**Kick-off: self-driving delivery cart with charging dock**

A rental firm hires out indoor carts to hospitals, hotels and offices. It wants a self-driving platform cart for 100 kg, with a touchscreen, push handles and its own charging dock. Units change site every few weeks. Hirers overload them, drag them by the handles and run them into door frames. We will build 200 a year.

**Load and route**
- Carries 100 kg; the deck takes a 600 x 400 mm tote, no more than 300 mm above the floor.
- No more than 600 mm wide and 950 mm long, to pass doors and share lifts.
- At least 1 m/s on the level; ramps of 1 in 20 fully laden; sills up to 10 mm, also from a standstill.
- Runs 8 hours on a charge, then recharges unattended within 8 hours.
- Cart and dock together weigh no more than 75 kg, for loading into a van by ramp.

**People**
- Shares corridors with the public. Safety functions will be assessed to ISO 3691-4.
- Must hold on the ramp when power is lost, yet staff must be able to free a completely dead cart and push it away.
- Push handles 750 to 1,000 mm up, taking a 400 N rearward pull on either side.
- The firm's software needs a 10.1 inch touchscreen with 240 x 160 mm glass, its centre 900 to 1,200 mm up.
- Emergency stops must fit 22 mm panel holes to IEC 60947-5-1, because the firm stocks those switches.

**Service**
- Corridor dust and lint must not reach the electronics.
- One technician exchanges a battery or a drive wheel with hand tools.

**Making it**
We are a small sheet-metal and welding shop. There is one welding station, and this product gets one moulding tool at most.

---

**1. The forces to design for**

The pieces add up to about 63 kg for the cart and 4.4 kg for the dock, so I work the forces with 163 kg laden.
- Ramp: 163 × 9.81 × 0.05 = 80 N. Rolling drag at 1.5% adds 24 N.
- Stop at 1.2 m/s²: 163 × 1.2 = 196 N.
- Handle: 400 N rearward, 755 mm up.

**2. Grip that grows with the payload**

Two driven wheels steer by their speed difference; four casters steady the cart. If all six wheels were fixed to one frame, a hollow in the floor could unload a driven wheel. Sprung drive wheels follow the floor, but their grip stays the same when the load arrives. Set for the empty cart's 365 N, they would need friction of 196 / 365 = 0.54 for the laden stop.

So each drive wheel shares a rocker with a rear caster. The wheel axle lies 175 mm ahead of the pivot and the caster swivel 145 mm behind it. By statics the tyres then carry about 700 N with the load in mid-deck, and the stop needs 0.28. With the load against the mast they keep 510 N, and it needs 0.38. Down the 1 in 20 ramp that becomes (196 + 80) / 510 = 0.54, so the cart must brake more gently there, from a lower speed. A 76 N spring on each rocker helps the empty cart. Travel is 8.5 mm each way at the wheel.

The wheel stands 79 mm outboard of the rocker's middle: 350 N × 79 mm = 28 N m of twist. The rocker is therefore a 3 mm steel channel boxed by a welded lid. Its pivot is a 12 mm shoulder screw in two bronze bushes.

**3. Motors inside the wheels**

There are 91.5 mm between the battery bay's wall and the tyre, and the rocker takes 60. A gearmotor would have 31.5 mm. I put a frameless 24 V motor inside each 160 mm wheel.
- Ramp: 104 N × 0.08 m / 2 = 4.2 N m a wheel, of 8 rated.
- Starting uphill at 0.3 m/s² adds 2 N m.
- Peak of 15 N m gives 2 × 15 / 0.08 = 375 N.

The axle is 17 mm C45 steel with flats 14 mm across and an 8 mm bore for the lead. At the clamp's edge, 350 N × 47 mm = 16.5 N m on 394 mm³ gives 42 MPa, about a seventh of C45's yield.

**4. Held without power, freed without power**

Each wheel has a spring-applied 12 N m brake. Together they give 2 × 12 / 0.08 = 300 N, against 80 N on the ramp. A button behind the head lifts them electrically while it is held. For a dead cart, a T-handle in each flank pulls the brake's release lever by wire, and a quarter turn locks it out.

**5. A mast over the lidar**

The lidar looks out through a 29 mm slot under the deck, with a 270 degree view. Everything that crosses the slot must stand in its blind rear quarter. A mast going straight down behind it, with a 140 mm wide foot, would have to start 70 mm behind the lidar's centre. That leaves 579 mm of deck, too short for the tote. A lidar on the head would miss low obstacles.

So the mast stands over the lidar on a bracket that reaches forward from four posts. Free deck length is 695 mm. At the front posts the 10 mm bracket has 88 mm of metal left: 400 N × 519 mm / 1,467 mm³ = 142 MPa. That calls for S355, at 2.5 times this stress to yield.

**6. Deck height as a stack**

The floor plate's top is at 55 mm. Then come 140 mm of frame, a 6 mm cover, the 29 mm slot and a 25 mm deck edge: 255 mm.

The frame is folded steel, mostly 2 to 4 mm. A 40 mm bolted profile beside the 60 mm rocker needs 100 mm, and there are 93.5. Uprights have tongues that stand in slots of the floor plate, so the frame locates itself at the one welding station. The deck is 5 mm aluminium on ribs; its plate weighs about 5.1 kg, against 8.9 in 3 mm steel.

**7. Head and handles**

The mast is a 125 x 70 x 2.5 mm aluminium tube with a 35 mm handle tube through it. The head leans back 15 degrees. Its shell holds the screen, stop button and antennas, so it must pass radio and needs a ledge, bosses and a clean face. It gets the one mould.

**8. Energy and clean air**

- 25.6 V × 30 Ah = 768 Wh; at a mean of 90 W that is 8.5 h.
- The 5 A charger refills 30 Ah in 6 h, plus the final taper, while the cart is shut down. Left on, its electronics would draw about 47 W, nearly 2 A of the 5, and stretch this to over 9 h. So the power board shuts the cart down once the charge flows, and switches it on again when the current has tapered off. The cart can't be called meanwhile.
- Dock brushes stay dead until the cart has pressed both in.
- A fan draws through a mesh filter on a magnetic frame under the floor and a closed duct, and blows through the middle and rear bays.

**9. Stopping for people**

A safety lidar, two stop buttons and a contact edge report to a safety controller. Any of them brakes the motors; after 1.2 s the contactor opens and the brakes close. The rubber edge stands only 8 mm ahead of the steel rim, so it covers a 0.1 m/s creep. At speed the lidar must do the work, and in a forward creep too, because there the head touches first. In reverse, two sonars watch and the controller holds the speed to 0.1 m/s. At 0.3 m/s backing would take a third of the time, but the cart would need 37 mm to stop, and the edge has 8. Even at 0.1 m/s, 2 mm to switch, 2 mm in 20 ms of delay and 4 mm to stop use up the edge's 8 mm, so the force on a leg must be measured with the laden cart before that limit is fixed. The limit must also be monitored, and the safety controller gets no speed signal: how it is to measure the speed has to be worked out. The lidar's protective field depends on that signal too, because it grows with the speed.

**How the pieces are made**

- Frame, shells, brackets, dock: laser-cut and folded sheet; frame, shells and dock are powder-coated. No forming tools at 200 a year.
- Posts, sockets, bosses, axles, hubs: turned from bar, with milled flats or squares where needed.
- Axle saddles, mast foot, button pockets: milled aluminium.
- Mast, handle, ribs, deck posts: sawn profile.
- Upper camera holder: printed PA12. Head shell: moulded ABS.
- Bought: motors, brakes, casters, bearings, battery, driver, controllers, lidar, cameras, screen, contact edge, charger, brushes.

**Cables**

Each motor's lead leaves through its axle to a keyed plug on the rear cross member, with slack for the rocker. Mast cables run inside the tube, under the deck and down behind the lidar.

**Order of assembly**

1. Press in the nuts; weld and coat frame, rockers, deck, mast and front shell; press in the bushes.
2. Fit fan and duct from the front.
3. Build the wheels on their axles, with brakes and saddles.
4. Slide in the rockers from behind; fit the pivot screws.
5. Lift each wheel until its saddle's dowels enter the rocker, and clamp it with four M6 screws from below; fit release handles, springs and casters.
6. Fit electronics, lidar, lower camera, shells and contact edge.
7. Bolt on the mast, plug in its cables, then slide in the two front cover halves.
8. Fit top cover and deck. Raise the battery on its hatch; add the filter.

**Service**

The battery comes down on its hatch with four M5 screws. From above, deck, cover and controller tray would have to come off first. The price is that the cart must be raised. It needs a stand that lifts it by the frame and locks, and a support under the battery before the screws come out. The stand has to reach in under the contact edge, 47 mm up, and lift the cart by 115 mm (63 kg now, up to 71 with the nose weight and the longer frame), so that a 160 mm wheel comes out beneath the edge. How one technician does that safely has to be worked out.

**Check against the brief**

- 100 kg: axle worked; deck, rockers and whole cart to be load-tested.
- Tote: met, 695 x 520 mm free. Deck height: met, 255 mm.
- Width: met, 542 mm. Length: met, 843 mm, including the head, which overhangs the contact edge by 41 mm.
- Mass: about 67 kg by adding up; to be weighed. The changes under stability bring it to about 76, which misses the 75 until 1 kg comes off.
- Speed: drives set for 1.2 m/s; to be tested. Ramp: met by calculation, 4.2 of 8 N m.
- Sills: missed from rest at 10 mm. The front casters alone need 455 N × 0.93 = 423 N, and the motors give 375. Rolling over at 0.3 m/s is to be tested. With all the load at the mast, even 4 mm stops a standing start. Larger casters, which raise the deck, would help only with the load in mid-deck: with it at the mast the tyres carry 510 N and slip first, whatever the motors. May the cart back off and take a run-up instead?
- 8 hours: 8.5 h calculated, but not shown: the mean of 90 W is an estimate, and a battery aged to 94% of its capacity gives only 8 h. The mean is to be tested over a shift, and the battery then sized for its age. Recharge: met by calculation, as 30 Ah / 5 A = 6 h leaves 2 h for the taper; to be tested, together with the power board's shutdown and restart.
- Holding on the ramp: met by calculation, 300 N against 80. Freeing a dead cart: provided; pull force to be tested.
- ISO 3691-4: missed while nothing monitors the speed, in reverse and for the lidar's field; the rest is to be tested. Reverse sensing is the weakest point, and glass doors must be marked in the map.
- Handles: height met, 755 mm. 400 N: missed, because an empty cart tips sooner (see stability); bracket at 142 MPa; welded mast to be tested.
- Screen: met, centre at 1,078 mm. Stops: met, 22.3 mm holes.
- Dust: not shown. The front bay, with the safety controller, is open to the floor ahead of the caster bridge and has no filtered air supply. It must be closed there, and all bays are to be tested. Exchange by one technician: missed until there is a stand; then to be tested.
- Making: one mould is met, as only the head shell is moulded. For the one welding station, the hours for 200 carts a year, in steel and aluminium, still have to be added up.
- Stability: missed. About 115 N rearward on the empty cart's handles starts to lift the front casters. So does 100 kg centred within 140 mm of the rear edge. The frame then leans on the rockers' droop stops. Where the pivots must lie to keep the front casters down has to be settled with the longer frame. An empty cart whose rear casters are blocked tips back at roughly 618 N × 350 mm / 755 mm = 286 N. The handles are only 5 mm above the brief's lower limit, because at 873 mm a 400 N pull would need 349 N m against tipping. It still needs 302, and there are 216. Anti-tip rollers high enough to clear a sill would touch too late. Rear casters 100 mm further back in a longer frame, and 5 kg in the nose must close the gap: 400 N × 0.755 m = 302 N m, against 618 N × 0.45 m + 49 N × 0.75 m = 315. That is only 4% to spare, with the cart 943 mm long and 2.5 kg left for the longer frame. In the present sheets, 100 mm more of floor plate, deck and rockers weighs 1.2 + 0.7 + 0.7 = 2.6 kg, and of shells, cover and rails about 0.9 kg. So about 1 kg must come off elsewhere, and a pull test and the scales must confirm it all. The longer rockers also shift load between tyres and casters, so grip and sills have to be worked out again.

The model that follows doesn't have the longer frame, the nose weight, the speed monitoring, the closed front bay or the service stand yet. Tipping, the last 1 kg, dust in the front bay, the guarding at speed, at creep and in reverse, the service stand and your answer on sills hold up its release.

design.py (build123d, millimetres) builds the pieces and their assembly, and ends with product, the parts list, where each made piece names the folder of its shop programs. Part 1 of 4:

FILE: design.py
"""Self-driving delivery cart for 100 kg, with its charging dock. It faces -y; the origin is on the floor between the drive wheels."""

from itertools import product as grid
from math import asin, cos, degrees, radians, sin, tan

from build123d import *


# ---------------------------------------------------------------- body
WIDTH, LENGTH, CORNER = 520, 780, 100
BASE, FRAME_TOP = 55, 195                       # top of the bottom plate, top of frame and shells
SLIM, THIN, PLATE, THICK, HEAVY = 1.5, 2, 3, 4, 8   # sheet gauges; each is bent at a radius of one thickness
BUMPER_OUT, BUMPER_LOW, BUMPER_TOP, BUMPER_GRIP, BUMPER_SQUEEZE = 11, 47, 62, 3, 0.6
BUMPER_SEAM = (1.5, 2.5)                        # the shadow gap between the rubber and the shells
COVER_T, SHELL_HOLE = 6, 5.5                    # wide holes for M4 take up the welded frame's scatter
DECK_TOP, DECK_LOW, DECK_T = 255, 230, 5
DECK_POST_X, DECK_POST_Y, DECK_POST, DECK_SCREW_PITCH = 107, 173, (40, 20), 20
DECK_POST_BORE = 8                              # wide, so that each screw's tip finds its nut
RIB, RIB_X, CROSS_RIB_Y = 20, 145, (0, 290)
LONG_RIB, CROSS_RIB = LENGTH - 40, 2 * RIB_X - RIB - 10
RIM_RELIEF = (17, 11)                           # the rim rises toward the mast foot, above the lidar
SEAM_Y, SEAM = 174, 1                           # joints between the shells

# ---------------------------------------------------------------- front shell
BUTTON_POCKET, BUTTON_POCKET_AT, BUTTON_POCKET_DEEP, BUTTON_PITCH = (90, 48, 7), (-67, 164), 6, 42
STOP_POCKET, STOP_POCKET_AT, STOP_POCKET_DEEP = (49, 49, 8), (87, 163), 36
POCKET_WALL = 3
PANEL_HOLE = 22.3                               # IEC 60947-5-1 mounting hole for 22 mm devices
LOW_WINDOW, LOW_CAMERA_Z, LOW_CAMERA_TILT = (91, 27), 115, 10
LIGHT_Z, LIGHT_H, LIGHT_X, LIGHT_Y = 79, 13, 145, -276
LENS_T, LENS_LAP, LED = 3, 5, (10, 3)
LED_GAP, LED_LEG, LED_FOOT = 4, 8, 20           # the strip looks out at its lens from a carrier
TAB, TAB_TOP_X, TAB_LOW_X, TAB_HOLE = 25, 135, 78, 16

# ---------------------------------------------------------------- frame
BAY, FLANGE = 150, 42                           # cross members stand BAY each side of the axle
SHELL_SCREW_Y, SHELL_SCREW_Z = (SEAM_Y - 8, SEAM_Y + 9), (85, 170)
RAIL_X, RAIL_TOP, RAIL_EDGE = 106.5, 180, 170
REAR_RAIL_X, REAR_RAIL_TOP, REAR_RAIL_EDGE = 78, 110, 55
PANEL_HALF, PANEL_FLANGE = 105, 33
PANEL_Y = LENGTH / 2 - THIN - PLATE             # inner face of the rear panel
REAR_MID = (BAY + PLATE + PANEL_Y) / 2
TABLE_HALF, TABLE_Y = 62, (-300, -194)          # the mast stands on this
MAST_POST_X, MAST_POST_Y, MAST_POST_D, MAST_POST_PILOT, MAST_POST_THREAD = 38, (-283, -212), 22, 14, 20
RISER_Y, RISER_WAY = -247, 36                   # where the mast's cables drop into the chassis, plugs and all
BRIDGE_HALF, BRIDGE_W, BRIDGE_NOTCH, GUARD_Y = 226, 72, (22, 16), -249
WHEEL_WELL_X, WHEEL_WELL_HALF, HUB_NOTCH = (124, 250), 86, (12, 60, 5)
FLOOR_WINDOW, FLOOR_WINDOW_AT = (100, 40, 10), (185, 118)
TONGUE, TONGUE_PLAY = (20, 2.5), 0.3            # every upright stands in slots of the bottom plate while it is welded
MEMBER_TONGUE, RAIL_TONGUE, REAR_RAIL_TONGUE, PANEL_TONGUE = 215, 120, 95, 45
PIVOT_TONGUE, MAST_TONGUES = 180, (-180, -330)
SMALL_WAY, LARGE_WAY = 20, 28                   # grommet holes
POWER_WAY, MOTOR_WAY, SIGNAL_WAY, EDGE_WAY = (40, 94), (198, 84), (82, 160), (238, -235)
DRIVER_WAY_Y, DRIVER_WAY_Z, DATA_WAY_Z = 225, 76, 156
# The fan draws through a filter under the floor and a closed duct, and blows into the bays: air leaves by every gap, and dust stays out.
FAN, FAN_T, FAN_Z, FAN_PITCH, FAN_WAY, AIR_WAY_Z = 60, 15, 87, 50, 56, 150
DUCT_Y, DUCT_ROOF, DUCT_TOP, DUCT_PLAY, DUCT_SCREW = -270, 118, 136, 0.5, (44, 129)
FILTER, FILTER_T, FILTER_CELL, FILTER_PITCH = 120, 2, 10, 11
COVER_SCREW_X, PANEL_COVER_SCREW = 220, (60, 370)
PANEL_SCREW_X, PANEL_SCREW_Z = 92, (145, 175)
HATCH, HATCH_WAY, HATCH_Y, HATCH_SCREW = (244, 310, 10), (200, 290, 6), -3, (114.5, 110)
MEMBER_RELIEF, PIVOT_WAY = 8, 20
CHEEK_WINDOW, CHEEK_WINDOW_AT, CHEEK_KNEE = (56, 48, 10), (-236, 148), (115, 140)
INLET, INLET_X, INLET_Y = (7, 80, 3.5), range(-45, 46, 15), -222   # between the mast cheeks, out of the casters' tracks
OUTLET, OUTLET_X, OUTLET_Z = (36, 5, 2.5), 131, range(80, 150, 12)
SERVICE_WINDOW = (170, 38, 6)

# ---------------------------------------------------------------- running gear
FRONT_CASTER = (156, -315)
CASTER_D, CASTER_W, CASTER_CROWN, CASTER_TRAIL, CASTER_H = 75, 48, 28, 22, 100
CASTER_PLATE, CASTER_PITCH = (56, 84, 5), (34, 66)
RACE_LOW, RACE_TOP, KINGPIN = CASTER_H - 19, CASTER_H - 13, 16
CASTER_WELL, REAR_WELL, REAR_CASTER_Y = 122, 130, 320   # the rear wells are longer, for the rockers' swing
TRACK, WHEEL_D, TYRE_W = 438, 160, 42
AXLE_Z = WHEEL_D / 2
ROCKER_X, ROCKER_W, ROCKER_H, ROCKER_Y, ROCKER_TAPER = 140, 60, 44, (-84, 365), (50, 90, 20)
ROCKER_LID, ROCKER_LID_Y = 230, 90
# The frame stands on the front casters and the two pivots, which lie about midway between drive wheels and rear casters.
# The tyres carry 365 N of the empty cart and 700 N of the laden one (660 in reverse, 510 with the load against the mast), so a stop at 1.2 m/s2 needs friction of 0.25 to 0.4.
# With 100 kg in the middle of the deck, a square sill of 4 mm takes 270 N of the motors' 375 from rest, at friction 0.46; one of 10 mm is taken at 0.3 m/s.
# The front casters stay down with 100 kg centred up to y = 250; beyond that the frame leans on the droop stops.
PIVOT_Y, PIVOT_Z, PIVOT_D, PIVOT_L = 175, 126, 12, 80
BOSS_D, BUSH_D, BUSH_L, BUSH_FLANGE = 24, 18, 20, 3     # ISO 2795 flanged bush, r7 in H7
PIVOT_PLAY, PIVOT_THREAD, PIVOT_NECK = 0.2, (10, 16), (7.7, 3.7)   # ISO 7379; cheek and socket are welded on a pin through both holes
SOCKET_PILOT, SOCKET_L, SOCKET_DEEP = 20, 26, 9.5
CHEEK_X, CHEEK_TOE = 2 * ROCKER_X - RAIL_X, 30
SPRING_Y, SPRING_OD, SPRING_WIRE, SPRING_COILS, SPRING_FREE = -60, 33, 3, 8, 94   # 3.8 N/mm, 76 N as fitted
SEAT_HOLE, SEAT_BORE, SEAT_D, SEAT_T, SEAT_SPIGOT, SEAT_PILOT = 20, 17.5, 36, 3, 26, 2.5
CAP_PITCH, SPRING_WAY = 56, SEAT_D + 2
ROD_HEAD, ROD_D, ROD_THREAD, ROD_RELIEF, ROD_TAP = 25, 10, 14, (6.2, 2), 15
STOP_T, STOP_GAP = 6, 12                                # rubber rings, and the travel to each
ROCKER_FLOOR = CASTER_H + PLATE
SPRING_L = RAIL_TOP - ROCKER_FLOOR - SEAT_T
BUMP_Z, DROOP_Z = PIVOT_Z + STOP_GAP, CASTER_H - STOP_GAP - STOP_T
SWING = round(degrees(asin(STOP_GAP / (PIVOT_Y - SPRING_Y + ROD_HEAD / 2))), 2)
SADDLE, SADDLE_X, CLAMP_X, CLAMP_Y, CLAMP_GAP, CLAMP_CAP = (40, 76), 152, (ROCKER_X, 158), 16, 0.3, (48, 12)
DOWEL, DOWEL_Y, DOWEL_DEEP, DOWEL_PLAY, GROOVE_PLAY = (5, 12), 30, 8, 0.1, 0.05   # ISO 2338; they hold each wheel's toe within 0.2 degrees
AXLE_PIN_X, AXLE_PIN_OUT = 138, 2.8                     # a third dowel stands in the saddle's groove and sets the wheel 1 from its brake

# ---------------------------------------------------------------- hub motor, along its axle from the middle of the tyre
AXLE_D, AXLE_FLATS, AXLE_BORE, COLLAR_D, STATOR_SEAT, END_SEAT = 17, 14, 8, 22, 20, 15
AXLE_START, FLAT_END, FLAT_RUNOUT, COLLAR_Z, LEAD_Z, LEAD_HOLE, BORE_END = -87, -40, 7, (-11.5, -1), -6.5, 7, -2
MANDREL_THREAD = (6, 10)                                # takes the mandrel that guides the magnets over the stator
KEY, KEY_Z, KEY_DEEP = (6, 14), 8, 3.5                  # DIN 6885 A
INNER_BEARING, OUTER_BEARING = (17, 35, 10), (15, 32, 9)   # 6003 and 6002
HUB_D, HUB_RIM, HUB_BORE, HUB_ROOM, HUB_BOSS = 140, 146, 126, 118, 44
HUB_FLOOR, HUB_FACE, HUB_END, HUB_EYE, WAVE_T = 22, 27, 34, 24, 0.5
TIGHT, SLIDING = 0.02, 0.015                    # both turning rings N7; both standing cones g6, to slide on by hand and under the wave washer
LID_FACE, LID_SPIGOT, LID_PCD, LID_SCREWS, LID_THREAD = -26, -18, 133, 6, 9
LID_PLAY, EYE_GRIP = 0.08, 0.2                          # the cover's spigot is f7 in H7; the soft cap is oversize in its eye
SEAL, SEAL_LAND = (17, 28, 4), 25
SQUARE, SQUARE_END = (32, 32, 6), -34                   # on the hub cover; it turns the brake's disc
BRAKE_D, BRAKE_Z, BRAKE_PITCH, BRAKE_THREAD, DISC_D, DISC_Z = 94, (-47, -27), 60, 11, 80, (-33.5, -29.5)
MOTOR_SOCKET = 16                                       # circular connector M16
ROTOR_Z, MAGNET_BORE, POLES = (-8, 16), 114, 30
STATOR_D, STATOR_ROOM, STACK_Z, COIL_END, SLOTS = 113, 48, (-7, 15), 5, 27   # 34 kPa of shear in the air gap at the peak of 15 N m
COIL, COIL_R, STATOR_HOLE, STATOR_HOLE_R, ENCODER_D = (14, 7.5), 46, 10, 31, 108

# ---------------------------------------------------------------- hand release of the brakes
# Each brake's lever is pulled by a handle in a pocket of the flank; a quarter turn locks it out. It needs no current.
YOKE, YOKE_Z, YOKE_PIN, YOKE_BOSS = (96, 108, 6), -39, (5, 3), (10, 66)
LEVER_ANGLE, LEVER_D, LEVER_THREAD, LEVER_R, LEVER_END = 30, 6, 10, 138, 144
PULL_AT = (LEVER_R * cos(radians(LEVER_ANGLE)), AXLE_Z + LEVER_R * sin(radians(LEVER_ANGLE)))
PULL_THREAD, PULL_L, PULL_FLOOR, PULL_STEM, PULL_COLLAR, PULL_STROKE, PULL_BAR, PULL_OUT = 16, 16, -14, 8, (11, 3), 10, (10, 36), 21
PULL_POCKET, PULL_POCKET_X, PULL_RELIEF, PULL_WINDOW = (58, 62, 40), 217.5, 4, (52, 48, 6)

# ---------------------------------------------------------------- mast and head
MAST_W, MAST_D, MAST_R, MAST_T = 125, 70, 8, 2.5
MAST_Y, MAST_LOW, MAST_TOP = -348, 264, 992
MAST_FRONT, MAST_REAR = MAST_Y - MAST_D / 2, MAST_Y + MAST_D / 2
FOOT, FOOT_LOW, FOOT_TOP, FOOT_BLEND = (140, 86, 3), 241, 259, 4
FOOT_SPIGOT, FOOT_ROOM, FOOT_SCREWS, FOOT_THREAD, FOOT_CHANNEL = 16, (84, 46, 9), (104, 40), 17, (30, 9)
BRACKET_W, BRACKET_END, BRACKET_T = 136, -197, 10       # 142 MPa under 400 N on the handles
BRACKET_LOW = FOOT_LOW - BRACKET_T
HANDLE_Z, HANDLE_D, HANDLE_WALL, HANDLE_SPAN, HANDLE_CAP, CAP_ROUND, CAP_PLUG = 755, 35, 2, 364, 10, 8, 12   # low, against tipping
POD, POD_Z, POD_TILT, POD_CUP, POD_ARM_X = (92, 42, 14), 964, 18, 33, 36
CAMERA, CAMERA_PITCH, CAMERA_PLUG = (88, 24, 20), 45, 14
CAMERA_EYES, EYE_D, EYE_WAY = (-30, -8, 10, 30), 10, 14   # lenses and projector, and their openings in the lower window
CLIP, CLIP_Z = (50, 14, 10), 928                # takes the weight of the mast's cables
NECK_H, NECK_HOLES, NECK_WAY = 110, [(x, y) for x in (-40, 40) for y in (40, 100)], 46
LEAN, HEAD_DROP = 15, 15                                # the head leans back, and hangs below the top of the tube
HEAD_W, HEAD_H, HEAD_D, HEAD_R, HEAD_EDGE, HEAD_WALL = 268, 178, 58, 17, 4, 3
DRAFT = 1                                       # the shell narrows toward the screen
LEDGE, HEAD_BOSS = 1.8, 9
GLASS, GLASS_T, PANEL_BODY = (240, 160, 8), 2.5, (229, 149, 6)
LIT_AREA, BEZEL = (217, 136), 1.5               # the display lies a bevelled step behind its black frame
HEAD_STOP = (92, 21)                                    # across, and forward of the head's back
HEAD_SCREWS = [(x, y) for x in (-122, 122) for y in (24, HEAD_H / 2, HEAD_H - 24)]
TABLET, TABLET_Y, SPEAKER_AT, SPEAKER_PITCH, ANTENNA_AT = (120, 80), 118, (-92, 48), 48, (121, 30)
GRILLE, GRILLE_PITCH = (26, 4, 2), 7
RELEASE_AT = (92, 48)                                   # frees the brakes while it is held, for pushing by the handles
HEAD = Pos(0, MAST_FRONT, MAST_TOP) * Rot(90 - LEAN, 0, 0) * Pos(0, -HEAD_DROP, 0)   # x across, y up its back, z forward

# ---------------------------------------------------------------- electrics
BATTERY, BATTERY_Y, BATTERY_EAR = (196, 230, 80), -15, (82, 124)
TRAY_Z, TRAY_HALF, TRAY_TOP, TRAY_PLAY, TRAY_EAR, TRAY_SCREW = 140, 126, 166, 1.5, 26, (117, 113)
CONTROLLER, CONTROLLER_EAR = (132, 220, 50), (74, 90)
DRIVER, DRIVER_Y, DRIVER_EAR = (97, 130, 31), 271, (20, 70)
FUSE_Y, FUSE_EAR = 128, 31
SHELF_Y, SHELF_SCREW, SHELF_TOP, SHELF_WALL = (198, 350), (64, 45), REAR_RAIL_TOP + THIN, 150
BOARD, BOARD_Y, BOARD_HOLE, STANDOFF = (140, 100, 1.6), 250, (65, 45), 10
BOARD_Z = REAR_RAIL_TOP + STANDOFF
CONTACTOR_AT, CONTACTOR_EAR = (22, 328), 26
SAFETY, SAFETY_AT, SAFETY_EAR = (100, 45, 115), (160, -216), 58
COUPLER, COUPLER_AT = (12, 40, 14), (-215, 180)
LIDAR_Y, LIDAR_Z, LIDAR_BODY, LIDAR_D, LIDAR_PITCH = -345, 146, 60, 54, 44
LIDAR_FOOT_X, LIDAR_FOOT_Y, CAMERA_FOOT = 78, (-342, -324), (20, -352)
SERVICE_Z, BREAKER_X, BREAKER_PITCH, SOCKET_X, USB_X, SONAR_AT = 160, 54, 46, -34, -68, (136, 170)
LUG_T, LUG_ARM, LUG_BARREL, SLEEVE, SPRING_WASHER, WASHER = 1, 10, 8, (4.3, 8, 8), (4.3, 9, 0.5), (4.3, 9, 0.8)
BREAKER, BREAKER_DEEP = (36, 20, 1), 40
# Strips, breaker and sensors stand no further out than the rim of the bottom plate, 8 behind the face of the contact edge.
CARRIER, CARRIER_Z, STRIP, STRIP_PITCH, STRIP_SUNK, STRIP_SCREW_X, TERMINAL_X = (200, 50, 4), 103, (150, 12, 3), 26, 2, 45, -15
PLUGS = {"socket": (-44, 42), "strips": (-24, 42), "dock sensor": (-4, 42), "supply": (16, 42), "contactor": (40, 42),
         "right brake": (-42, -43), "fan": (2, -43), "driver stop": (22, -43), "left brake": (42, -43),
         "safety": (62, -22), "left light": (62, 0), "left sonar": (62, 30),
         "controller": (-62, -30), "power button": (-62, -15), "head supply": (-62, -3), "right light": (-62, 7), "lidar": (-62, 17), "right sonar": (-62, 30)}

# ---------------------------------------------------------------- dock
DOCK_W, DOCK_D, DOCK_H, DOCK_R, DOCK_T, DOCK_Y = 335, 120, 275, 10, 1.2, 420
DOCK_FOOT, DOCK_LIP, DOCK_SCREW_X, DOCK_SCREW_Z, DOCK_ANCHOR = 3, 32, 130, (19, 253), (140, 40)
BRUSH, BRUSH_NOSE, BRUSH_OUT, BRUSH_DEEP, BRUSH_LEAD_X, BRUSH_SCREWS = (130, 10, 2), (170, 52), 16, 36, 20, (186, 40)
CHARGER, CHARGER_Y, CHARGER_SCREWS = (200, 55, 110), 88, (160, 30)
RELAY, RELAY_AT, RELAY_EAR, BRUSH_SWITCH = (30, 28, 28), (-10, 33), 22, (16, 10, 8)
MAINS_AT, MAINS_WINDOW, DOCK_VENT, DOCK_VENT_X, DOCK_VENT_Z = (60, 45), (34, 26, 3), (5, 70, 2.5), range(-90, 91, 20), 180

CLEAR = {3: 3.4, 4: 4.5, 5: 5.5, 6: 6.6, 8: 9}
PITCH = {3: 0.5, 4: 0.7, 5: 0.8, 6: 1, 8: 1.25, 10: 1.5}
CLINCH = {4: (5.4, 7.9, 2), 5: (6.4, 8.7, 2), 6: (8.7, 11, 4)}   # shank, body, height
STANDOFF_HOLE, INSERT_HOLE, INSERT_L = 4.2, 5, 8
SIDES, THROUGH = (1, -1), 600
LOW = (Align.CENTER, Align.CENTER, Align.MIN)
UP, DOWN, FRONT, REAR = Rot(0, 0, 0), Rot(180, 0, 0), Rot(90, 0, 0), Rot(-90, 0, 0)


# ================================================================ sketches and features that many pieces use
def both(x, *rest):
    return [(s * x, *rest) for s in SIDES]


def four(x, y, about=(0, 0)):
    return [(about[0] + a * x, about[1] + b * y) for a in SIDES for b in SIDES]


def level(z):
    return Plane.XY.offset(z)


def across(y):
    """The upright plane at y, sketched in x and z; it faces the front."""
    return Plane.XZ.offset(-y)


def along(x):
    """The upright plane at x, sketched in y and z."""
    return Plane.YZ.offset(x)


def discs(plane, points, d):
    with BuildSketch(plane) as sketch:
        with Locations(*points):
            Circle(d / 2)
    return sketch.sketch


def pads(plane, points, w, h, r=0, grow=0):
    """Rectangles with round corners; a radius of half the height gives a slot."""
    w, h, r = w + 2 * grow, h + 2 * grow, r + grow if r else 0
    with BuildSketch(plane) as sketch:
        with Locations(*points):
            if 2 * r >= min(w, h) - 1e-6:
                SlotOverall(max(w, h), min(w, h), rotation=90 * (h > w))
            elif r:
                RectangleRounded(w, h, r)
            else:
                Rectangle(w, h)
    return sketch.sketch


def outline(plane, corners):
    """A polygon; a third number rounds that corner."""
    with BuildSketch(plane) as sketch:
        Polygon(*[c[:2] for c in corners], align=None)
        for corner in corners:
            if len(corner) > 2:
                fillet(sketch.vertices().sort_by_distance(corner[:2])[0], corner[2])
    return sketch.sketch


def bent(plane, points, t, r=None):
    """Section of a bent sheet: one face runs through the points, the metal lies to their left; r, or a point's third number, is the inner radius."""
    line, radii = [Vector(p[:2]) for p in points], [p[2] if len(p) > 2 else r or t for p in points]
    left = [Vector(a.Y - b.Y, b.X - a.X).normalized() for a, b in zip(line, line[1:])]
    near, far = [points[0]], [tuple(line[0] + left[0] * t)[:2]]
    for p, inner, a, b in zip(line[1:], radii[1:], left, left[1:]):
        q, outer = p + (a + b) * (t / (1 + a.dot(b))), a.cross(b).Z > 0
        near.append((p.X, p.Y, inner + t * outer))
        far.append((q.X, q.Y, inner + t * (not outer)))
    return outline(plane, [*near, points[-1], tuple(line[-1] + left[-1] * t)[:2], *far[::-1]])


def turned(*corners):
    """Half section (radius, z) of a round piece."""
    return outline(Plane.XZ, corners)


def cut(sketch, reach=THROUGH):
    extrude(sketch, amount=reach, both=True, mode=Mode.SUBTRACT)


def sink(sketch, depth):
    extrude(sketch, amount=-depth, mode=Mode.SUBTRACT)


def tapped(plane, points, d, depth):
    """Blind threads under the plane, drilled three pitches deeper."""
    sink(discs(plane, points, d), depth)
    sink(discs(plane, points, round(d - PITCH[d] + 0.01, 1)), depth + 3 * PITCH[d])


def countersunk(plane, points, d):
    """Seats for ISO 10642 heads."""
    with Locations(plane):
        with Locations(*points):
            CounterSinkHole(CLEAR[d] / 2, 1.12 * d, counter_sink_angle=90)


def tongues(plane, places, t, z=BASE):
    """Tongues on the edge of an upright sheet, which lies from the plane to t before it."""
    extrude(pads(plane, [(place, z) for place in places], TONGUE[0], 2 * TONGUE[1]), amount=t)


def slots(points, t, lengthwise=True):
    """Slots for the tongues of a sheet t thick."""
    long, wide = TONGUE[0] + TONGUE_PLAY, t + TONGUE_PLAY
    cut(pads(Plane.XY, points, *((wide, long) if lengthwise else (long, wide))))


# ================================================================ frame
def make_bottom_plate():
    with BuildPart() as part:
        top = level(BASE)
        extrude(pads(top, [(0, 0)], WIDTH, LENGTH, CORNER, BUMPER_GRIP), amount=-PLATE)
        cut(pads(top, both(sum(WHEEL_WELL_X) / 2, 0), WHEEL_WELL_X[1] - WHEEL_WELL_X[0], 2 * WHEEL_WELL_HALF, 10))
        cut(pads(top, both(WHEEL_WELL_X[1], 0), *HUB_NOTCH))
        cut(pads(top, four(*FLOOR_WINDOW_AT), *FLOOR_WINDOW))                                        # lightening; the rear pair lie under the motor plugs
        cut(discs(top, SWIVELS[:2], CASTER_WELL))
        cut(pads(top, SWIVELS[2:], CASTER_WELL, REAR_WELL, CASTER_WELL / 2))
        cut(pads(top, [(0, HATCH_Y)], *HATCH_WAY))                                                   # the battery goes in and out through this
        cut(pads(top, [(x, INLET_Y) for x in INLET_X], *INLET))                                      # air inlet
        cut(discs(top, [EDGE_WAY], SMALL_WAY))
        cut(discs(top, both(TAB_LOW_X, THIN + TAB_HOLE - LENGTH / 2), SHELL_HOLE))
        cut(discs(top, both(*CAMERA_FOOT), CLEAR[4]))
        cut(discs(top, FLOOR_SCREWS, CLINCH[4][0]))
        cut(discs(top, four(*HATCH_SCREW), CLINCH[5][0]))
        slots(four(MEMBER_TONGUE, BAY + PLATE / 2) + both(PANEL_TONGUE, PANEL_Y + PLATE / 2), PLATE, lengthwise=False)
        slots(four(RAIL_X - THIN / 2, RAIL_TONGUE) + four(REAR_RAIL_X - THIN / 2, REAR_RAIL_TONGUE, (0, REAR_MID)), THIN)
        slots(both(RAIL_X - PLATE / 2, PIVOT_TONGUE) + both(CHEEK_X + PLATE / 2, PIVOT_TONGUE), PLATE)
        slots([p for y in MAST_TONGUES for p in both(TABLE_HALF - THICK / 2, y)] + both(BRIDGE_HALF - THICK / 2, FRONT_CASTER[1]), THICK)
    return part.part


def make_battery_hatch():
    """Carries battery and fuse, and comes down with them when its four screws are out."""
    with BuildPart() as part:
        extrude(pads(Plane.XY, [(0, HATCH_Y)], *HATCH), amount=-PLATE)
        cut(discs(Plane.XY, four(*HATCH_SCREW), CLEAR[5]))
        cut(discs(Plane.XY, BATTERY_SCREWS, CLINCH[4][0]))
    return part.part


def member():
    """A wall across the frame, flanged for deck, covers and shells."""
    half = WIDTH / 2 - THIN
    extrude(bent(Plane.YZ, [(FLANGE, FRAME_TOP), (0, FRAME_TOP), (0, BASE)], PLATE), amount=half - MEMBER_RELIEF, both=True)
    extrude(bent(level(BASE), [(-half, FLANGE), (-half, 0), (half, 0), (half, FLANGE)], PLATE), amount=FRAME_TOP - BASE - MEMBER_RELIEF)
    tongues(Plane.XZ, (MEMBER_TONGUE, -MEMBER_TONGUE), -PLATE)
    cut(discs(Plane.XZ, both(*SIGNAL_WAY), LARGE_WAY))
    cut(discs(level(FRAME_TOP), [(x, y - BAY) for x, y in DECK_SCREWS if y > 0], CLINCH[6][0]), 2 * PLATE)
    cut(discs(level(FRAME_TOP), both(COVER_SCREW_X, SHELL_SCREW_Y[0] - BAY), CLINCH[4][0]), 2 * PLATE)
    cut(discs(Plane.YZ, [(y - BAY, z) for y, z in grid(SHELL_SCREW_Y, SHELL_SCREW_Z)], CLINCH[4][0]))


def make_cross_member():
    """Behind the wheels. The motor sockets lie outboard of the rockers, with room for fingers all round their plugs."""
    with BuildPart() as part:
        member()
        cut(pads(Plane.XZ, both(ROCKER_X, CASTER_H + ROCKER_H / 2), CHEEK_X - RAIL_X, ROCKER_H + 12, 3))
        cut(discs(Plane.XZ, both(*POWER_WAY), SMALL_WAY))
        cut(discs(Plane.XZ, both(*MOTOR_WAY), MOTOR_SOCKET + 0.2))
        cut(discs(Plane.XZ, [(0, AIR_WAY_Z)], FAN_WAY))                                              # the air goes on to driver and board
        cut(discs(Plane.YZ, [(PIVOT_Y - BAY, PIVOT_Z)], PIVOT_WAY))                                  # for the pivot screws and their key
    return part.part


def make_front_member():
    """Shuts the wheel wells off from the front bay, and carries fan and duct."""
    with BuildPart() as part:
        member()
        cut(discs(Plane.XZ, [(0, FAN_Z)], FAN_WAY))
        cut(discs(Plane.XZ, [(0, DATA_WAY_Z)], LARGE_WAY))
        cut(discs(Plane.XZ, FAN_SCREWS + both(*DUCT_SCREW), CLINCH[4][0]))
        cut(discs(level(FRAME_TOP), both(COVER_SCREW_X, SHELL_SCREW_Y[1] - BAY), CLINCH[4][0]), 2 * PLATE)
    return part.part


def make_side_rail():
    """The wall between wheel and electrics; its lip rises to the cover. One piece serves left and right, and a plug shuts the spare spring hole."""
    inside = RAIL_X - THIN
    with BuildPart() as part:
        extrude(bent(Plane.XZ, [(RAIL_EDGE, FRAME_TOP), (RAIL_EDGE, RAIL_TOP), (inside, RAIL_TOP), (inside, BASE)], THIN), amount=BAY, both=True)
        tongues(along(inside), (RAIL_TONGUE, -RAIL_TONGUE), THIN)
        cut(discs(Plane.XY, [(ROCKER_X, s * SPRING_Y) for s in SIDES], SPRING_WAY))
        cut(discs(Plane.XY, [(ROCKER_X, s * SPRING_Y + k * CAP_PITCH / 2) for s in SIDES for k in SIDES], CLINCH[4][0]))
        cut(discs(Plane.XY, [(TRAY_SCREW[0], s * TRAY_SCREW[1]) for s in SIDES], CLINCH[4][0]))
    return part.part


def cheek():
    """Stands behind the rear cross member, from the floor up to its flange."""
    heel, toe, top = BAY + PLATE, PIVOT_Y + CHEEK_TOE, FRAME_TOP - PLATE
    extrude(outline(Plane.YZ, [(heel, BASE), (toe, BASE), (toe, PIVOT_Z + CHEEK_TOE / 2, 12), (BAY + FLANGE, top), (heel + THICK, top), (heel, top - THICK)]), amount=PLATE)
    tongues(Plane.YZ, [PIVOT_TONGUE], PLATE)


def make_pivot_cheek():
    with BuildPart() as part:
        cheek()
        cut(discs(Plane.YZ, [(PIVOT_Y, PIVOT_Z)], PIVOT_D + PIVOT_PLAY))
    return part.part


def make_inner_cheek():
    with BuildPart() as part:
        cheek()
        cut(discs(Plane.YZ, [(PIVOT_Y, PIVOT_Z)], SOCKET_PILOT + PIVOT_PLAY))
    return part.part


def make_pivot_socket():
    """Welded into the inner cheek. The pivot screw's ground shoulder sits in its bore and is drawn down on the bore's floor."""
    r, pilot, bore, tap = BOSS_D / 2, SOCKET_PILOT / 2, PIVOT_D / 2, PIVOT_THREAD[0] / 2
    with BuildPart() as part:
        revolve(turned((bore + 0.5, 0), (pilot - 0.5, 0), (pilot, -0.5), (pilot, -PLATE), (r, -PLATE), (r, -SOCKET_L), (tap, -SOCKET_L), (tap, -SOCKET_DEEP), (bore, -SOCKET_DEEP), (bore, -0.5)))
    return part.part


def make_mast_cheek():
    """Carries the mast table; its toe reaches forward under the caster bridge."""
    toe, heel, knee = FRONT_CASTER[1] - BRIDGE_W / 2, -BAY - PLATE, FRONT_CASTER[1] + BRIDGE_W / 2 + 1
    front, top = TABLE_Y[0], FRAME_TOP - HEAVY
    with BuildPart() as part:
        extrude(outline(Plane.YZ, [(toe, BASE), (heel, BASE), (heel, top), (front, top), (front, CHEEK_KNEE[1], 10), (knee, CHEEK_KNEE[0], 10), (knee, CASTER_H), (toe, CASTER_H)]), amount=THICK)
        tongues(Plane.YZ, MAST_TONGUES, THICK)
        tongues(Plane.YZ, [RISER_Y], THICK, top)
        cut(pads(Plane.YZ, [CHEEK_WINDOW_AT], *CHEEK_WINDOW))                                        # cable window
    return part.part


def make_mast_table():
    with BuildPart() as part:
        extrude(pads(Plane.XY, [(0, sum(TABLE_Y) / 2)], 2 * TABLE_HALF, TABLE_Y[1] - TABLE_Y[0], 2), amount=-HEAVY)
        cut(discs(Plane.XY, MAST_POSTS, MAST_POST_PILOT + 0.3))
        cut(discs(Plane.XY, [(0, RISER_Y)], RISER_WAY))
        slots(both(TABLE_HALF - THICK / 2, RISER_Y), THICK)
    return part.part


def make_mast_post():
    r, pilot, high = MAST_POST_D / 2, MAST_POST_PILOT / 2, BRACKET_LOW - FRAME_TOP
    with BuildPart() as part:
        revolve(turned((0, -HEAVY), (pilot - 0.5, -HEAVY), (pilot, 0.5 - HEAVY), (pilot, 0), (r, 0), (r, high - 0.5), (r - 0.5, high), (0, high)))
        tapped(level(high), [(0, 0)], 8, MAST_POST_THREAD)
    return part.part


def make_caster_bridge():
    top, y = CASTER_H + THICK, FRONT_CASTER[1]
    with BuildPart() as part:
        extrude(bent(across(y), [(BRIDGE_HALF, BASE), (BRIDGE_HALF, top), (-BRIDGE_HALF, top), (-BRIDGE_HALF, BASE)], THICK), amount=BRIDGE_W / 2, both=True)
        for x in (BRIDGE_HALF - THICK, -BRIDGE_HALF):
            tongues(along(x), [y], THICK)
        cut(pads(Plane.XY, both(BRIDGE_HALF, y - BRIDGE_W / 2), 2 * BRIDGE_NOTCH[0], 2 * BRIDGE_NOTCH[1]))   # room for the corner lights
        cut(discs(Plane.XY, FRONT_CASTER_SCREWS, CLINCH[6][0]))
        cut(discs(Plane.XY, LIDAR_FEET, 4))
    return part.part


def make_caster_guard():
    """Closes a front caster's well behind the bridge, so that nothing is thrown at the safety controller."""
    top, bridge = CASTER_H + THICK, FRONT_CASTER[1] + BRIDGE_W / 2
    with BuildPart() as part:
        extrude(bent(Plane.YZ, [(GUARD_Y, BASE), (GUARD_Y, top), (bridge, top)], SLIM), amount=(BRIDGE_HALF - TABLE_HALF) / 2, both=True)
    return part.part


def make_release_pocket():
    """Holds a brake's release handle behind the side shell, and keeps fingers from the wheel. The cross member is its fourth wall."""
    (high, long, deep), rear = PULL_POCKET, BAY - PULL_AT[0]
    with BuildPart() as part:
        extrude(bent(across(rear), [(-high / 2, deep), (-high / 2, -SLIM), (high / 2, -SLIM), (high / 2, deep)], SLIM), amount=long - PULL_RELIEF)
        extrude(bent(Plane.YZ, [(rear - long, deep), (rear - long, -SLIM), (0, -SLIM)], SLIM), amount=high / 2 - PULL_RELIEF, both=True)
        cut(discs(Plane.XY, ORIGIN, PULL_THREAD + 0.2))
    return part.part


def make_rear_rail():
    with BuildPart() as part:
        extrude(bent(Plane.XZ, [(REAR_RAIL_X, BASE), (REAR_RAIL_X, REAR_RAIL_TOP), (REAR_RAIL_EDGE, REAR_RAIL_TOP)], THIN), amount=PANEL_Y - REAR_MID, both=True)
        tongues(along(REAR_RAIL_X - THIN), (REAR_RAIL_TONGUE, -REAR_RAIL_TONGUE), THIN)
        cut(discs(Plane.YZ, both(REAR_MID - DRIVER_WAY_Y, DRIVER_WAY_Z), SMALL_WAY))
        cut(discs(Plane.XY, [(SHELF_SCREW[0], s * SHELF_SCREW[1]) for s in SIDES], CLINCH[4][0]))
    return part.part


def make_rear_panel():
    face = PANEL_Y + PLATE
    with BuildPart() as part:
        extrude(bent(Plane.YZ, [(face, BASE), (face, FRAME_TOP), (face - PANEL_FLANGE, FRAME_TOP)], PLATE), amount=PANEL_HALF, both=True)
        tongues(across(face), (PANEL_TONGUE, -PANEL_TONGUE), PLATE)
        cut(pads(Plane.XZ, [(0, CARRIER_Z)], 2 * STRIP_SCREW_X + 20, STRIP_PITCH + 18, 6))           # keeps the strips' terminals clear of the frame
        cut(pads(Plane.XZ, [(BREAKER_X, SERVICE_Z)], *BREAKER, 0.2))
        cut(discs(Plane.XZ, [(x, SERVICE_Z) for x in (0, SOCKET_X, USB_X)], PANEL_HOLE))
        cut(discs(Plane.XZ, BREAKER_SCREWS, 3))
        cut(discs(Plane.XZ, both(PANEL_SCREW_X, CARRIER_Z) + PANEL_SCREWS, CLINCH[4][0]))
        cut(discs(Plane.XY, both(*PANEL_COVER_SCREW), CLINCH[4][0]))
    return part.part


# ================================================================ suspension
def make_rocker():
    """Drive wheel ahead of the pivot, caster behind it. Three rows of clamp holes let one piece serve both sides."""
    half, top, (front, rear), (nose, tail, drop) = ROCKER_W / 2, CASTER_H + ROCKER_H, ROCKER_Y, ROCKER_TAPER
    with BuildPart() as part:
        extrude(bent(across(rear), [(-half, top), (-half, CASTER_H), (half, CASTER_H), (half, top)], PLATE), amount=rear - front)
        side = [(front, CASTER_H - 1), (rear, CASTER_H - 1), (rear, top - drop, 4), (rear - tail, top, 20), (front + nose, top, 20), (front, top - drop, 4)]
        extrude(outline(Plane.YZ, side), amount=THROUGH, both=True, mode=Mode.INTERSECT)
        cut(pads(Plane.YZ, [(ROCKER_LID_Y, top)], ROCKER_LID + TONGUE_PLAY, 2 * THIN))               # seat for the lid
        cut(discs(Plane.YZ, [(PIVOT_Y, PIVOT_Z)], BOSS_D + 0.2))
        cut(discs(Plane.XY, [(0, SPRING_Y)], SEAT_HOLE))
        cut(discs(Plane.XY, [(k * (CLAMP_X[1] - ROCKER_X), s * CLAMP_Y) for k in (-1, 0, 1) for s in SIDES], CLINCH[6][0]))
        cut(discs(Plane.XY, [(0, s * DOWEL_Y) for s in SIDES], DOWEL[0] + DOWEL_PLAY))
        cut(discs(Plane.XY, four(CASTER_PITCH[0] / 2, CASTER_PITCH[1] / 2, (0, REAR_CASTER_Y)), CLINCH[6][0]))
    return part.part


def make_rocker_lid():
    """Boxes the channel from the wheel to the pivot, against the twist of the overhung wheel."""
    with BuildPart() as part:
        extrude(pads(Plane.XY, [(0, 0)], ROCKER_W, ROCKER_LID), amount=-THIN)
    return part.part


def make_pivot_boss():
    bore, r, end = BUSH_D / 2, BOSS_D / 2, ROCKER_W / 2
    with BuildPart() as part:
        revolve(turned((bore + 0.5, -end), (r, -end), (r, end), (bore + 0.5, end), (bore, end - 0.5), (bore, 0.5 - end)))
    return part.part


def make_spring_seat():
    bore, pilot, spigot, high = SEAT_BORE / 2, SEAT_HOLE / 2 - 0.1, SEAT_SPIGOT / 2, PIVOT_Z - ROCKER_FLOOR
    with BuildPart() as part:
        revolve(turned((bore, -SEAT_PILOT), (pilot, -SEAT_PILOT), (pilot, 0), (SEAT_D / 2, 0), (SEAT_D / 2, SEAT_T), (spigot, SEAT_T), (spigot, high - 0.5), (spigot - 0.5, high), (bore, high)))
    return part.part


def make_spring():
    with BuildPart() as part:
        Cylinder(SPRING_OD / 2, SPRING_L, align=LOW)
        Hole(SPRING_OD / 2 - SPRING_WIRE)
    return part.part


def make_spring_cap():
    with BuildPart() as part:
        extrude(pads(Plane.XY, [(0, 0)], SEAT_D + 10, CAP_PITCH + 14, 16), amount=THICK)
        cut(discs(Plane.XY, [(0, 0)], CLEAR[8]))
        cut(discs(Plane.XY, [(0, s * CAP_PITCH / 2) for s in SIDES], CLEAR[4]))
    return part.part


def make_guide_rod():
    """Hangs from the spring cap: the head guides the spring, the shank carries both rubber stops."""
    head, shank = ROD_HEAD / 2, ROD_D / 2
    neck, seat = BUMP_Z + STOP_T - RAIL_TOP, DROOP_Z - RAIL_TOP
    tip, (root, wide) = seat - ROD_THREAD, ROD_RELIEF
    with BuildPart() as part:
        revolve(turned((0, tip), (3, tip), (4, tip + 1), (4, seat - wide), (root / 2, seat - wide), (root / 2, seat), (shank, seat),
                       (shank, neck), (head - 1, neck), (head, neck + 1), (head, 0), (0, 0)))
        tapped(Plane.XY, [(0, 0)], 8, ROD_TAP)
    return part.part


def make_rubber_stop():
    with BuildPart() as part:
        Cylinder(ROD_HEAD / 2, STOP_T, align=LOW)
        Hole(ROD_D / 2 - 0.25)
    return part.part


def dowel_seats(plane, points, depth):
    """Reamed holes, 1 deeper than their dowels, that end in the drill's point."""
    drilled = DOWEL[0] - 0.2
    sink(discs(plane, points, DOWEL[0]), depth + 1)
    with Locations(plane.offset(-depth - 1)):
        with Locations(*points):
            Cone(drilled / 2, 0, 0.3 * drilled, rotation=(180, 0, 0), align=LOW, mode=Mode.SUBTRACT)


def make_axle_saddle():
    """Carries the brake, and is dowelled to rocker and axle. The groove is a little shallower than the axle's flats, so that the cap squeezes them."""
    back, floor = level(CASTER_H - AXLE_Z), Plane(origin=(0, 0, AXLE_FLATS / 2), x_dir=(1, 0, 0), z_dir=(0, 0, -1))
    with BuildPart() as part:
        extrude(pads(back, [(0, 0)], *SADDLE), amount=AXLE_Z - CASTER_H - AXLE_FLATS / 2 + CLAMP_GAP)
        cut(pads(Plane.YZ, [(0, 0)], AXLE_D + GROOVE_PLAY, AXLE_FLATS))
        cut(discs(Plane.XY, CLAMP_HOLES, CLEAR[6]))
        cut(discs(Plane.YZ, both(BRAKE_PITCH / 2, 0), CLEAR[5]))
        dowel_seats(back, DOWEL_HOLES, DOWEL_DEEP)
        dowel_seats(floor, [AXLE_PIN], DOWEL[1] - AXLE_PIN_OUT)
    return part.part


def make_axle_cap():
    long, t = CLAMP_CAP
    with BuildPart() as part:
        extrude(pads(level(-AXLE_FLATS / 2), [(0, 0)], SADDLE[0] - 2, long, 3), amount=-t)
        cut(discs(Plane.XY, CLAMP_HOLES, CLEAR[6]))
    return part.part


# ================================================================ hub motor
def make_axle():
    """Stands still. The lead comes in through its bore and leaves through the collar."""
    r, collar, seat, end = (AXLE_D - SLIDING) / 2, COLLAR_D / 2, STATOR_SEAT / 2 - 0.02, (END_SEAT - SLIDING) / 2
    step, tip = HUB_FLOOR - WAVE_T, HUB_FLOOR + OUTER_BEARING[2]
    with BuildPart() as part:
        revolve(turned((0, AXLE_START), (r - 0.8, AXLE_START), (r, AXLE_START + 0.8), (r, COLLAR_Z[0]), (collar, COLLAR_Z[0]),
                       (collar, COLLAR_Z[1]), (seat, COLLAR_Z[1]), (seat, step - 0.5), (seat - 0.5, step), (end, step), (end, tip - 0.8), (end - 0.8, tip), (0, tip)))
        extrude(discs(level(AXLE_START), [(0, 0)], AXLE_BORE), amount=BORE_END - AXLE_START, mode=Mode.SUBTRACT)
        cut(pads(Plane.XZ, both(AXLE_FLATS / 2 + 10, FLAT_END - 40), 20, 80, FLAT_RUNOUT))
        cut(discs(Plane.YZ, [(0, AXLE_PIN_Z)], DOWEL[0] + DOWEL_PLAY))                               # through both flats, for left and right
        sink(discs(Plane.XZ, [(0, LEAD_Z)], LEAD_HOLE), COLLAR_D)
        sink(pads(across(STATOR_SEAT / 2 - KEY_DEEP), [(0, KEY_Z)], *KEY, KEY[0] / 2), KEY[0])
        tapped(level(tip), [(0, 0)], *MANDREL_THREAD)
    return part.part


def make_hub_shell():
    """The assembly mandrel passes through its eye, which a cap then closes."""
    mouth, bore, room, seat, boss = -TYRE_W / 2, HUB_BORE / 2, HUB_ROOM / 2, (OUTER_BEARING[1] - TIGHT) / 2, HUB_BOSS / 2
    bottom = HUB_FLOOR + OUTER_BEARING[2]
    with BuildPart() as part:
        revolve(turned((bore + 0.5, mouth), (HUB_D / 2 - 0.5, mouth), (HUB_D / 2, mouth + 0.5), (HUB_D / 2, -mouth), (HUB_RIM / 2, -mouth), (HUB_RIM / 2, HUB_FACE - 1),
                       (HUB_RIM / 2 - 1, HUB_FACE), (boss + 6, HUB_FACE), (boss, HUB_END), (HUB_EYE / 2, HUB_END), (HUB_EYE / 2, bottom), (seat, bottom),
                       (seat, HUB_FLOOR + 0.5), (seat + 0.5, HUB_FLOOR), (room, HUB_FLOOR), (room, ROTOR_Z[1]), (bore, ROTOR_Z[1]), (bore, mouth + 0.5)))
        tapped(Plane(origin=(0, 0, mouth), x_dir=(1, 0, 0), z_dir=(0, 0, -1)), LID_HOLES, 3, LID_THREAD)
    return part.part


def make_hub_cover():
    joint, spigot, seat, boss = -TYRE_W / 2, (HUB_BORE - LID_PLAY) / 2, (INNER_BEARING[1] - TIGHT) / 2, HUB_BOSS / 2 - 0.03
    shoulder, seal, land = COLLAR_Z[0] - INNER_BEARING[2], SEAL[1] / 2, SEAL_LAND / 2
    with BuildPart() as part:
        revolve(turned((0, LID_FACE), (HUB_RIM / 2 - 1, LID_FACE), (HUB_RIM / 2, LID_FACE + 1), (HUB_RIM / 2, joint), (spigot, joint), (spigot, LID_SPIGOT - 0.5),
                       (spigot - 0.5, LID_SPIGOT), (boss, LID_SPIGOT), (boss, COLLAR_Z[0] - 0.5), (boss - 0.5, COLLAR_Z[0]), (0, COLLAR_Z[0])))
        extrude(pads(level(LID_FACE), [(0, 0)], *SQUARE), amount=SQUARE_END - LID_FACE)
        revolve(turned((0, COLLAR_Z[0]), (seat + 0.5, COLLAR_Z[0]), (seat, COLLAR_Z[0] - 0.5), (seat, shoulder), (land, shoulder), (land, SQUARE_END + SEAL[2]),
                       (seal, SQUARE_END + SEAL[2]), (seal, SQUARE_END + 0.5), (seal + 0.5, SQUARE_END), (0, SQUARE_END)), mode=Mode.SUBTRACT)
        countersunk(Plane(origin=(0, 0, LID_FACE), x_dir=(1, 0, 0), z_dir=(0, 0, -1)), LID_HOLES, 3)
    return part.part


def make_stator():
    """Laminated teeth with their coils, on a keyed hub."""
    low, high = STACK_Z
    with BuildPart() as part:
        with BuildSketch(level(low)):
            Circle(STATOR_D / 2)
            with PolarLocations(STATOR_D / 2, SLOTS, start_angle=180 / SLOTS):
                Rectangle(6, 2, mode=Mode.SUBTRACT)
        extrude(amount=high - low)
        with BuildSketch(level(low - COIL_END)):
            with PolarLocations(COIL_R, SLOTS):
                Rectangle(*COIL)
        extrude(amount=high - low + 2 * COIL_END)
        with PolarLocations(STATOR_HOLE_R, 6):
            Hole(STATOR_HOLE / 2)
        extrude(discs(level(low), [(0, 0)], STATOR_ROOM), amount=COLLAR_Z[1] - low, mode=Mode.SUBTRACT)
        Hole(STATOR_SEAT / 2)
        cut(pads(Plane.XY, [(0, STATOR_SEAT / 2)], KEY[0], 5.6))
    return part.part


def make_rotor():
    """Steel ring lined with magnets."""
    with BuildPart() as part:
        with BuildSketch(level(ROTOR_Z[0])):
            Circle(HUB_BORE / 2 - 0.02)
            Circle(MAGNET_BORE / 2, mode=Mode.SUBTRACT)
            with PolarLocations(MAGNET_BORE / 2, POLES):
                Rectangle(5, 1.5, mode=Mode.SUBTRACT)
        extrude(amount=ROTOR_Z[1] - ROTOR_Z[0])
    return part.part


def make_tyre():
    bore, r, half = HUB_D / 2 + 0.02, WHEEL_D / 2, TYRE_W / 2
    with BuildPart() as part:
        revolve(turned((bore, -half), (r, -half, 7), (r, half, 7), (bore, half)))
        revolve(pads(Plane.XZ, [(r, z) for z in (-7, 7)], 4, 2.5), mode=Mode.SUBTRACT)
    return part.part


def make_key():
    with BuildPart() as part:
        extrude(pads(across(STATOR_SEAT / 2 - KEY_DEEP), [(0, KEY_Z)], *KEY, KEY[0] / 2), amount=-KEY[0])
    return part.part


# ================================================================ covers
def end_shell(way):
    """The U of the front (way -1) or rear (way 1) shell, seen from above."""
    x, y, seam = way * WIDTH / 2, way * LENGTH / 2, way * (SEAM_Y + SEAM)
    return bent(level(BASE), [(x, seam), (x, y), (-x, y), (-x, seam)], THIN, CORNER - THIN)


def light_band(side, outside, t, high, lap):
    """A band with round ends that wraps a front corner, its outer face so far inside the shell's."""
    x, y, start, end = WIDTH / 2 - outside, outside - LENGTH / 2, LIGHT_X - lap, LIGHT_Y + lap
    with BuildPart() as band:
        extrude(bent(level(LIGHT_Z), [(start + high / 2, y), (x, y), (x, end - high / 2)], t, CORNER - outside - t), amount=high / 2, both=True)
        extrude(discs(across(y), [(start + high / 2, LIGHT_Z)], high), amount=-t)
        extrude(discs(along(x), [(end - high / 2, LIGHT_Z)], high), amount=-t)
    return band.part if side > 0 else band.part.mirror(Plane.YZ)


def make_front_shell():
    with BuildPart() as part:
        extrude(end_shell(-1), amount=FRAME_TOP - BASE)
        cut(pads(Plane.XZ, [BUTTON_POCKET_AT], *BUTTON_POCKET))
        cut(pads(Plane.XZ, [STOP_POCKET_AT], *STOP_POCKET))
        cut(pads(Plane.XZ, [(0, LOW_CAMERA_Z)], *LOW_WINDOW, LOW_WINDOW[1] / 2))
        for side in SIDES:
            add(light_band(side, -1, THIN + 2, LIGHT_H, 0), mode=Mode.SUBTRACT)
        cut(discs(Plane.YZ, [(-SHELL_SCREW_Y[1], z) for z in SHELL_SCREW_Z], SHELL_HOLE))
    return part.part

def make_side_shell():
    with BuildPart() as part:
        extrude(pads(Plane.YZ, [(0, (BASE + FRAME_TOP) / 2)], 2 * SEAM_Y, FRAME_TOP - BASE), amount=-THIN)
        cut(discs(Plane.YZ, [(s * SHELL_SCREW_Y[0], z) for s in SIDES for z in SHELL_SCREW_Z], SHELL_HOLE))
        cut(pads(Plane.YZ, [PULL_AT], *PULL_WINDOW))                                                 # to the brake's release handle
    return part.part


def make_rear_shell():
    with BuildPart() as part:
        extrude(end_shell(1), amount=FRAME_TOP - BASE)
        cut(pads(Plane.XZ, [(0, SERVICE_Z)], *SERVICE_WINDOW))
        cut(pads(Plane.XZ, [(0, CARRIER_Z)], *CARRIER[:2], 4, 1))
        cut(pads(Plane.XZ, [(s * OUTLET_X, z) for s in SIDES for z in OUTLET_Z], *OUTLET))            # air outlet
        cut(discs(Plane.XZ, both(*SONAR_AT), PANEL_HOLE))
        cut(discs(Plane.XZ, PANEL_SCREWS, SHELL_HOLE))
        cut(discs(Plane.YZ, [(SHELL_SCREW_Y[1], z) for z in SHELL_SCREW_Z], SHELL_HOLE))
    return part.part


def pocket(size, deep, holes):
    """A cup welded behind an opening of the front shell, open toward +z."""
    with BuildPart() as part:
        extrude(pads(Plane.XY, [(0, 0)], *size, POCKET_WALL), amount=THIN - deep - POCKET_WALL)
        sink(pads(Plane.XY, [(0, 0)], *size), deep - THIN)
        cut(discs(Plane.XY, holes, PANEL_HOLE))
    return part.part


def make_button_pocket():
    return pocket(BUTTON_POCKET, BUTTON_POCKET_DEEP, both(BUTTON_PITCH / 2, 0))


def make_stop_pocket():
    return pocket(STOP_POCKET, STOP_POCKET_DEEP, [(0, 0)])


def make_shell_tab():
    with BuildPart() as part:
        extrude(outline(Plane.YZ, [(0, 0), (TAB, 0), (TAB, PLATE), (PLATE, PLATE), (PLATE, TAB), (0, TAB)]), amount=TAB / 2, both=True)
        cut(discs(Plane.XY, [(0, TAB_HOLE)], CLINCH[4][0]))
    return part.part


def make_light_lens():
    return light_band(1, THIN, LENS_T, LIGHT_H + 2 * LENS_LAP, LENS_LAP + 4)


def make_light_carrier():
    """Bridges the lens on two feet that are taped to the shell. The LED strip sticks to its outer face, and shines outward."""
    back, shell = LENS_T + LED_GAP + LED[1], WIDTH / 2 - THIN
    start, end = LIGHT_X - LED_LEG, LIGHT_Y + LED_LEG
    path = [(start - back - LED_FOOT, SKIN), (start - back, SKIN), (start, SKIN + back), (shell - back, SKIN + back, CORNER - THIN - back - SLIM),
            (shell - back, end), (shell, end + back), (shell, end + back + LED_FOOT)]
    with BuildPart() as part:
        extrude(bent(level(LIGHT_Z), path, SLIM), amount=LIGHT_H / 2 + LENS_LAP, both=True)
    return part.part


def make_camera_window():
    with BuildPart() as part:
        extrude(pads(Plane.XY, [(0, 0)], *LOW_WINDOW, LOW_WINDOW[1] / 2, 5), amount=-THIN)
        cut(discs(Plane.XY, [(x, 0) for x in CAMERA_EYES], EYE_WAY))
    return part.part


def cover(front, rear, screws, start=-WIDTH):
    with BuildPart() as part:
        extrude(pads(Plane.XY, [(0, 0)], WIDTH, LENGTH, CORNER), amount=COVER_T)
        cut(discs(Plane.XY, [(0, LIDAR_Y)], LIDAR_D + 4))
        cut(pads(Plane.XY, [(0, sum(MAST_POST_Y) / 2)], 2 * MAST_POST_X + 34, MAST_POST_Y[1] - MAST_POST_Y[0] + 34, 17))
        cut(pads(Plane.XY, four(DECK_POST_X, DECK_POST_Y), *DECK_POST, 0, 1.5))
        cut(discs(Plane.XY, screws, SHELL_HOLE))
        extrude(outline(Plane.XY, [(start, front), (WIDTH, front), (WIDTH, rear), (start, rear)]), amount=COVER_T, mode=Mode.INTERSECT)
    return part.part


def make_front_cover():
    """One half; the other is the same, turned over. Both slide in from the sides once the mast stands and its cables are plugged in."""
    return cover(-LENGTH, -SEAM_Y - SEAM, FRONT_COVER_SCREWS, SEAM / 2)


def make_top_cover():
    """Lifts off once the deck is off, with the mast standing, and opens the bays of controller, drives and boards."""
    return cover(-SEAM_Y, LENGTH, TOP_COVER_SCREWS)


def make_bumper():
    """An endless rubber contact edge. It is stretched over the rim of the bottom plate, which its groove grips, and peels off to free the shells."""
    with BuildPart() as part:   # its switching chamber is left out
        extrude(pads(level(BUMPER_LOW), [(0, 0)], WIDTH, LENGTH, CORNER, BUMPER_OUT), amount=BUMPER_TOP - BUMPER_LOW)
        fillet(part.edges().filter_by(Plane.XY), 5)
        cut(pads(Plane.XY, [(0, 0)], WIDTH, LENGTH, CORNER, 0.3))
        sink(pads(level(BUMPER_TOP), [(0, 0)], WIDTH, LENGTH, CORNER, BUMPER_SEAM[0]), BUMPER_SEAM[1])
        sink(pads(level(BASE - BUMPER_SQUEEZE / 2), [(0, 0)], WIDTH, LENGTH, CORNER, BUMPER_GRIP), PLATE - BUMPER_SQUEEZE)
    return part.part


# ================================================================ deck
def make_deck_plate():
    with BuildPart() as part:
        extrude(pads(Plane.XY, [(0, 0)], WIDTH, LENGTH, CORNER, -PLATE), amount=-DECK_T)
        cut(pads(Plane.XY, [(0, MAST_Y)], *FOOT, 1))
        countersunk(Plane.XY, DECK_SCREWS, 6)
    return part.part


def make_deck_rim():
    x, y, gap = WIDTH / 2, LENGTH / 2, FOOT[0] / 2 + 1
    run, rise = RIM_RELIEF
    with BuildPart() as part:
        extrude(bent(level(DECK_LOW), [(gap, -y), (x, -y), (x, y), (-x, y), (-x, -y), (-gap, -y)], PLATE, CORNER - PLATE), amount=DECK_TOP - DECK_LOW)
        cut(outline(across(-y), [(-gap - 6 - run, DECK_LOW), (gap + 6 + run, DECK_LOW), (gap + 6, DECK_LOW + rise), (-gap - 6, DECK_LOW + rise)]), 2 * PLATE)
    return part.part


def rib(length):
    with BuildPart() as part:
        extrude(pads(Plane.XZ, [(0, 0)], RIB, RIB), amount=length / 2, both=True)
        cut(pads(Plane.XZ, [(0, 0)], RIB, RIB, 0, -THIN))
    return part.part


def make_long_rib():
    return rib(LONG_RIB)


def make_cross_rib():
    return rib(CROSS_RIB)


def make_deck_post():
    with BuildPart() as part:
        Box(*DECK_POST, DECK_TOP - DECK_T - FRAME_TOP, align=LOW)
        cut(discs(Plane.XY, both(DECK_SCREW_PITCH / 2, 0), DECK_POST_BORE))
    return part.part


# ================================================================ mast
def make_mast_bracket():
    """Reaches forward over the lidar, so that no post stands in its field."""
    with BuildPart() as part:
        extrude(pads(Plane.XY, [(0, (MAST_FRONT + BRACKET_END) / 2)], BRACKET_W, BRACKET_END - MAST_FRONT, 8), amount=BRACKET_T)
        cut(pads(Plane.XY, [(0, (MAST_Y + RISER_Y) / 2 + 5)], FOOT_CHANNEL[0], RISER_Y - MAST_Y + 20, 8))
        cut(discs(Plane.XY, MAST_POSTS, CLEAR[8]))
        countersunk(Plane(origin=(0, MAST_Y, 0), x_dir=(1, 0, 0), z_dir=(0, 0, -1)), FOOT_HOLES, 8)
    return part.part
